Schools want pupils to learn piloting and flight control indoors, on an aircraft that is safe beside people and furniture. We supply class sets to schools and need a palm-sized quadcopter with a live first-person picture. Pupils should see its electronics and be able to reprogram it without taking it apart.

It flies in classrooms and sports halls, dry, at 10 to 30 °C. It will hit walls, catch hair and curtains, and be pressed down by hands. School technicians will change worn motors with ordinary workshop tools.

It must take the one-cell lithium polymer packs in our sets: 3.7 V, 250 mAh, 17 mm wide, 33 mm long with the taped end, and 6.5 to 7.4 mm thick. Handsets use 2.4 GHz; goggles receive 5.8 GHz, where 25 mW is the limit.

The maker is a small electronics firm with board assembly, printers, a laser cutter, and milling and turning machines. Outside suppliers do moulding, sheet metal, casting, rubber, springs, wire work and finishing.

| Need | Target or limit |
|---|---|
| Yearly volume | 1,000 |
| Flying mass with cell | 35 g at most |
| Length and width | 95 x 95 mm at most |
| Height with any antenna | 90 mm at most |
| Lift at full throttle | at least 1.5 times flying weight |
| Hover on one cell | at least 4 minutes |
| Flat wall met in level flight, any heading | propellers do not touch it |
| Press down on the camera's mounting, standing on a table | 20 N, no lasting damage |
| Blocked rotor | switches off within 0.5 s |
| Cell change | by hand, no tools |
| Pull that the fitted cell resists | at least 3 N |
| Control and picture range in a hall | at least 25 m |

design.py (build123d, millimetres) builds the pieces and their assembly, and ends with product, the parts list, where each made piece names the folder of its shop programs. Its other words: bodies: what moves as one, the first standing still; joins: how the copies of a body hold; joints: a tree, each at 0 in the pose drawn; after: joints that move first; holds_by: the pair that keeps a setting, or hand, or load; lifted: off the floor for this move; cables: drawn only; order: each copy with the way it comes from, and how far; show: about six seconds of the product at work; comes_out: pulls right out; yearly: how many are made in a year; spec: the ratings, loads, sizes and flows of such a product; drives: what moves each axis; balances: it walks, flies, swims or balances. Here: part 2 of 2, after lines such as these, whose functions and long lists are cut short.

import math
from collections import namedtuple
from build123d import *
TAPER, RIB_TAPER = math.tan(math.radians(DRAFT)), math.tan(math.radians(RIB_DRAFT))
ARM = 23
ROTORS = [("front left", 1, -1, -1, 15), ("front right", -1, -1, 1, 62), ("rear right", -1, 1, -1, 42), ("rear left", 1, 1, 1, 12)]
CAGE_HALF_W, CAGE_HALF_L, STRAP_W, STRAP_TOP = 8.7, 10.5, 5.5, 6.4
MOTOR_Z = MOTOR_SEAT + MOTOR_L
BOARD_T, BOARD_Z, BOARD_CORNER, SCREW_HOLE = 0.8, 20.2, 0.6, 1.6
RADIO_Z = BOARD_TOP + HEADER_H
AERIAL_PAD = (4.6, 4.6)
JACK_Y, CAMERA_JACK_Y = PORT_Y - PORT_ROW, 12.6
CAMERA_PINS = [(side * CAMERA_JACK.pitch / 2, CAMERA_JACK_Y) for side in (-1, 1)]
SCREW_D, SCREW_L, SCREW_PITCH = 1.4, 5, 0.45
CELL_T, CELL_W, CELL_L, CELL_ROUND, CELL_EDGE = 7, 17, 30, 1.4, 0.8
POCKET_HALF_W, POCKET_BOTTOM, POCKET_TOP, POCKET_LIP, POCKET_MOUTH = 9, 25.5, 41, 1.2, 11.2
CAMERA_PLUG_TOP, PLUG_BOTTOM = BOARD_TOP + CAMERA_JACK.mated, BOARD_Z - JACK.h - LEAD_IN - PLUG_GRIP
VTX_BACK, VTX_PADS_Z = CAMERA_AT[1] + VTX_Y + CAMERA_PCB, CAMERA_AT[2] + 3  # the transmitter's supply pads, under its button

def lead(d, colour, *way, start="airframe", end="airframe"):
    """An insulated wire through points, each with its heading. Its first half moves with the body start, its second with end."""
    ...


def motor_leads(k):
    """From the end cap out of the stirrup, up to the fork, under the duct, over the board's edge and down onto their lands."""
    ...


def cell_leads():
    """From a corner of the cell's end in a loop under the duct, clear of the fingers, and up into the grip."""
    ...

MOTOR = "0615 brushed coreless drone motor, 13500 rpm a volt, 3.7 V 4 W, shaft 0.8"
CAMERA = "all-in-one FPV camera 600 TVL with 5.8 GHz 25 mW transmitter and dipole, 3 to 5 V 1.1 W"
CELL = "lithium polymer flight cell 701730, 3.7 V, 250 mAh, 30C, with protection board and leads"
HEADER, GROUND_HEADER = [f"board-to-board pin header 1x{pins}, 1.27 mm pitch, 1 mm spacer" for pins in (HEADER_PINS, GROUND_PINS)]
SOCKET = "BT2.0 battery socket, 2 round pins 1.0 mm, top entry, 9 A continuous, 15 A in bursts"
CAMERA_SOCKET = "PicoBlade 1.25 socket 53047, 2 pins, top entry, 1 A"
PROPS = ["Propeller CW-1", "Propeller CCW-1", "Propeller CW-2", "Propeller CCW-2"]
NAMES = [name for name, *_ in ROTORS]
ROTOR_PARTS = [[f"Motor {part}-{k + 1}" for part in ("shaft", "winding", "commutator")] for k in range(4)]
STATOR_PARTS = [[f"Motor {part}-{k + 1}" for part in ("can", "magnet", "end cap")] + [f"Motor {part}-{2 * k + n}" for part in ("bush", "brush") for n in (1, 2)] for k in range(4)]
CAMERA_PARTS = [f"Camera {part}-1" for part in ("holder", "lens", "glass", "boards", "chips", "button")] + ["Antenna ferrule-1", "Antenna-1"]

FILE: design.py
FLIGHT = [(0.6, (0.5, 0.5, 0.5, 0.5)), (1.2, (3.5, 3.5, 3.5, 3.5)), (1, (5, 5, 6, 6)), (1, (7.5, 6.5, 7.5, 8.5)), (1, (10, 8, 10, 10)), (1, (11, 9, 11, 11))]

product = {
    "name": "FPV quadcopter",
    "yearly": 1000,
    "balances": True,  # it flies
    "pieces": {
        "Frame": {"folder": "frame", "material": "PP", "finish": "#242625 plastic"},
        "Propeller CW": {"folder": "propeller_cw", "material": "PA6", "finish": "#1b9fe3 plastic"},
        "Propeller CCW": {"folder": "propeller_ccw", "material": "PA6", "finish": "#1b9fe3 plastic"},
        "Camera bridge": {"folder": "camera_bridge", "material": "ABS", "finish": "#2558b8 plastic"},
        "Cell pad": {"folder": "cell_pad", "material": "foam", "finish": "black foam"},  # closed-cell EVA, about 140 kPa at 30%
        "Flight board": {"folder": "flight_board", "material": "FR4", "finish": "#1d7550 plastic"},
        "Radio board": {"folder": "radio_board", "material": "FR4", "finish": "black plastic"},
        "Motor can": {"bought": MOTOR, "material": "steel, nickel plated", "finish": "nickel", "grams": 0.65},
        "Motor magnet": {"bought": MOTOR, "material": "neodymium magnet", "finish": "nickel", "grams": 0.7},
        "Motor bush": {"bought": MOTOR, "material": "sintered bronze", "finish": "bronze", "grams": 0.01},
        "Motor end cap": {"bought": MOTOR, "material": "PA6", "finish": "blue plastic", "grams": 0.04},
        "Motor brush": {"bought": MOTOR, "material": "phosphor bronze", "finish": "gold", "grams": 0.002},
        "Motor shaft": {"bought": MOTOR, "material": "hardened stainless steel", "finish": "steel", "grams": 0.07},
        "Motor winding": {"bought": MOTOR, "material": "copper", "finish": "copper", "grams": 0.25},
        "Motor commutator": {"bought": MOTOR, "material": "silver alloy on plastic", "finish": "gold", "grams": 0.01},
        "Header bar": {"bought": HEADER, "material": "PA6-GF30", "finish": "black plastic", "grams": 0.03},
        "Header pins": {"bought": HEADER, "material": "brass, gold flash", "finish": "gold", "grams": 0.04},
        "Ground header bar": {"bought": GROUND_HEADER, "material": "PA6-GF30", "finish": "black plastic", "grams": 0.02},
        "Ground header pins": {"bought": GROUND_HEADER, "material": "brass, gold flash", "finish": "gold", "grams": 0.03},
        "Socket housing": {"bought": SOCKET, "material": "PA6", "finish": "#d9d6c0 plastic", "grams": 0.1},
        "Socket pins": {"bought": SOCKET, "material": "brass, gold plated", "finish": "gold", "grams": 0.08},
        "Camera socket": {"bought": CAMERA_SOCKET, "material": "PA6", "finish": "#d9d6c0 plastic", "grams": 0.04},
        "Camera socket pins": {"bought": CAMERA_SOCKET, "material": "phosphor bronze, tinned", "finish": "nickel", "grams": 0.01},
        "Camera plug": {"bought": "PicoBlade 1.25 plug 51021, 2 contacts, keyed, 1 A", "material": "PA6", "finish": "#d9d6c0 plastic", "grams": 0.04},
        "Screw": {"bought": "self-tapping screw 1.4 x 5, washer head, cross recess", "material": "steel, nickel plated", "finish": "nickel", "grams": 0.08,
                  "threads": [{"male": True, "d": SCREW_D, "pitch": -SCREW_PITCH, "from": [0, 0, 0], "to": [0, 0, -SCREW_L]}]},
        "Camera holder": {"bought": CAMERA, "material": "PC", "finish": "black plastic", "grams": 0.5},
        "Camera lens": {"bought": CAMERA, "material": "PC", "finish": "black plastic", "grams": 0.7},
        "Camera glass": {"bought": CAMERA, "material": "glass", "finish": "#3a3d3a plastic", "grams": 0.05},
        "Camera boards": {"bought": CAMERA, "material": "FR4", "finish": "#a59d78 plastic", "grams": 0.9},
        "Camera chips": {"bought": CAMERA, "material": "epoxy", "finish": "black plastic", "grams": 1.1},
        "Camera button": {"bought": CAMERA, "material": "PA6", "finish": "#dcdcc8 plastic", "grams": 0.05},
        "Antenna ferrule": {"bought": CAMERA, "material": "brass", "finish": "gold", "grams": 0.2},
        "Antenna": {"bought": CAMERA, "material": "coaxial cable and brass sleeve under heat-shrink", "finish": "#2a2c2b plastic", "grams": 0.8},
        "Battery pouch": {"bought": CELL, "material": "foil pouch, lithium polymer", "finish": "silver foil", "grams": 6.5},
        "Battery end": {"bought": CELL, "material": "circuit board under tape", "finish": "black plastic", "grams": 0.6},
        "Battery plug": {"bought": "BT2.0 battery plug with pull grip, 2 contacts, keyed, 9 A continuous, 15 A in bursts", "material": "PA6", "finish": "#d9d6c0 plastic", "grams": 0.35},
    },
    "bodies": {"airframe": ["Frame-1"], "cell": ["Battery pouch-1", "Battery end-1"], "plug": ["Battery plug-1"],
               **{name + " rotor": ROTOR_PARTS[k] + [PROPS[k]] for k, name in enumerate(NAMES)}},
    "joins": [
        *[[f"Motor can-{k + 1}", "Frame-1", "press"] for k in range(4)],
        *[[PROPS[k], f"Motor shaft-{k + 1}", "press"] for k in range(4)],
        *[[pins, board, "solder"] for pins in ("Header pins-1", "Ground header pins-1") for board in ("Flight board-1", "Radio board-1")],
        ["Socket pins-1", "Flight board-1", "solder"],
        ["Camera socket pins-1", "Flight board-1", "solder"],
        ["Camera plug-1", "Camera socket pins-1", "press"],  # its two sprung contacts grip the pins
        ["Cell pad-1", "Frame-1", "press"],  # the foam is wedged in its cup
        ["Camera bridge-1", "Frame-1", "snap"],
        ["Camera holder-1", "Camera bridge-1", "glue"],
        ["Battery end-1", "Battery pouch-1", "glue"],  # the cell is sold with its end soldered to the tabs and taped on
    ],
    "joints": [
        *[{"name": name, "type": "hinge", "on": "airframe", "moves": name + " rotor", "at": [sx * ARM, sy * ARM, MOTOR_Z], "axis": [0, 0, sense]} for name, sx, sy, sense, _ in ROTORS],
        # To change the cell, the aircraft is picked up, the plug is pulled and the cell slides out to the front.
        # The plug's sprung contacts grip the pins; the foam pad, drawn at its free height, grips the cell with about 7 N
        {"name": "unplug", "type": "slide", "on": "airframe", "moves": "plug", "at": [0, JACK_Y, BOARD_Z], "axis": [0, 0, -1], "range": [0, 15],
         "comes_out": True, "lifted": True, "holds_by": ["Battery plug-1", "Socket pins-1"]},
        {"name": "cell", "type": "slide", "on": "airframe", "moves": "cell", "at": [0, 0, STRAP_TOP], "axis": [0, -1, -RIB_TAPER], "range": [0, CELL_L],
         "comes_out": True, "lifted": True, "after": {"unplug": 15}, "holds_by": ["Battery pouch-1", "Cell pad-1"]},
    ],
    # Direct drive: 0.7 mN m an ampere. At full throttle a propeller takes 0.7 mN m at 35,000 rpm and 1.1 A, and lifts about 14 g;
    # it hovers at 25,000 rpm. A blocked 1.0 ohm winding would draw 3.7 A: the controller reads each motor's shunt in every pulse, shortens the pulses
    # to hold 1.8 A (1.2 mN m), and disarms a motor that stays at that limit for 0.2 s, in which its winding warms by 7 K
    "drives": [{"joint": name, "by": [f"Motor can-{k + 1}", f"Motor shaft-{k + 1}"], "rated": 0.0007, "peak": 0.0012, "speed": 35000 * 6, "brake": False} for k, name in enumerate(NAMES)],
    # Rails: VBAT, 3.7 V from the cell through the 9 A plug and socket J1, 2.6 A in a hover, 4.7 A at full throttle, 7.5 A peak; +3V3, from regulator U3, 60 mA.
    # Motors: VBAT and low-side MOSFETs Q1 to Q4 with freewheel diodes and shunts R11 to R14, lands M1 to M4, two soldered 0.6 mm leads each. No brakes, no encoders.
    # Inertial sensor U2: +3V3, on the controller's I2C. Radio board: +3V3 and SPI through header J2, ground also through J3; its aerial is a 31 mm wire.
    # Camera and transmitter: VBAT, 0.3 A, socket J4, red and black pair with a keyed plug.
    # Port J5: programming, reset, a serial line, ground and the regulator's current-limited +3V3; no VBAT.
    # Stop: the handset's command or a lost link pulls all four gates low; the battery plug is the hard disconnect.
    "cables": [
        *[cable for k in range(4) for cable in motor_leads(k)],
        lead(1.0, "#e0483c", ((4.8, VTX_BACK, VTX_PADS_Z), (0, 1, 0)), ((4.9, 11.8, 38), (-0.1, 0.9, 0.4)), ((3, 16.1, 38.3), (-0.6, 0.7, -0.2)), ((-5.4, 21.8, 35.9), (-0.9, -0.1, -0.4)),
             ((-9, 18.4, 32.7), (0, -0.9, -0.5)), ((-4.9, 13.5, 30.9), (1, -0.2, -0.1)), ((*CAMERA_PINS[0], CAMERA_PLUG_TOP), (0, 0, -1))),
        lead(0.7, "black", ((2.8, VTX_BACK, VTX_PADS_Z), (0, 1, 0)), ((2.3, 11.2, 37.4), (-0.3, 0.9, 0.3)), ((-0.3, 15, 37.2), (-0.8, 0.6, -0.3)), ((-7.7, 22.4, 32.9), (-0.9, 0.1, -0.5)),
             ((-9.8, 20.7, 30.2), (0, -0.8, -0.6)), ((-3.1, 15.6, 29.8), (1, -0.4, 0.1)), ((*CAMERA_PINS[1], CAMERA_PLUG_TOP), (0, 0, -1))),
        *cell_leads(),
        lead(0.6, "white", ((*AERIAL_PAD, RADIO_Z + BOARD_T), (0, 0, 1)), ((2.7, 5.1, 25.6), (-0.9, 0.4, 0.3)), ((-8.9, 4, 24.6), (-0.9, -0.4, -0.1)),
             ((-12.6, -3.6, 22.4), (0.1, -1, -0.2)), ((-10.4, -9.1, 22.9), (0.6, -0.8, 0.1))),
    ],
    # The motors' leads are soldered from above while a jig holds the board 12 mm over its posts, clear of the ducts; then it is lowered and screwed down
    "order": [
        {"put": ["Frame-1"]},
        {"put": ["Cell pad-1"], "from": [0, 0, -1], "travel": 15},
        *[{"put": STATOR_PARTS[k] + ROTOR_PARTS[k], "from": [0, 0, 1], "travel": 25} for k in range(4)],
        {"group": "board stack", "steps": [
            {"put": ["Flight board-1"]},
            {"put": ["Socket housing-1", "Socket pins-1"], "from": [0, 0, -1], "travel": 8},
            {"put": ["Camera socket-1", "Camera socket pins-1"], "from": [0, 0, 1], "travel": 8},
            *[{"put": [f"{header} bar-1", f"{header} pins-1"], "from": [0, 0, 1], "travel": 8} for header in ("Header", "Ground header")],
            {"put": ["Radio board-1"], "from": [0, 0, 1], "travel": 8}]},
        {"put": ["@board stack"], "from": [0, 0, 1], "travel": 20},
        {"put": ["Screw-1", "Screw-2"], "from": [0, 0, 1], "travel": 15},
        {"group": "camera mount", "steps": [{"put": ["Camera bridge-1"]}, {"put": CAMERA_PARTS, "from": [0, 1, 0], "travel": 20}]},
        {"put": ["@camera mount"], "from": [0, 0, 1], "travel": 20},
        {"put": ["Camera plug-1"], "from": [0, 0, 1], "travel": 8},
        {"put": PROPS, "from": [0, 0, 1], "travel": 30},
        {"put": ["Battery pouch-1", "Battery end-1"], "from": [0, -1, 0], "travel": 60},
        {"put": ["Battery plug-1"], "from": [0, 0, -1], "travel": 8},
    ],
    "show": [{"light": True, "seconds": 0.4}, *[{"move": {name: 360 * n for name, n in zip(NAMES, turns)}, "seconds": seconds, "steady": True} for seconds, turns in FLIGHT]],
    # The load is a finger's press or a knock on the bridge
    "spec": {"grams": 30, "size": [82.4, 82.4, 78], "volts": 3.7, "loads": [{"on": "Camera bridge-1", "newtons": 20, "way": [0, 0, -1], "at": [POCKET_HALF_W - POCKET_LIP, 0, POCKET_TOP]}]},
}
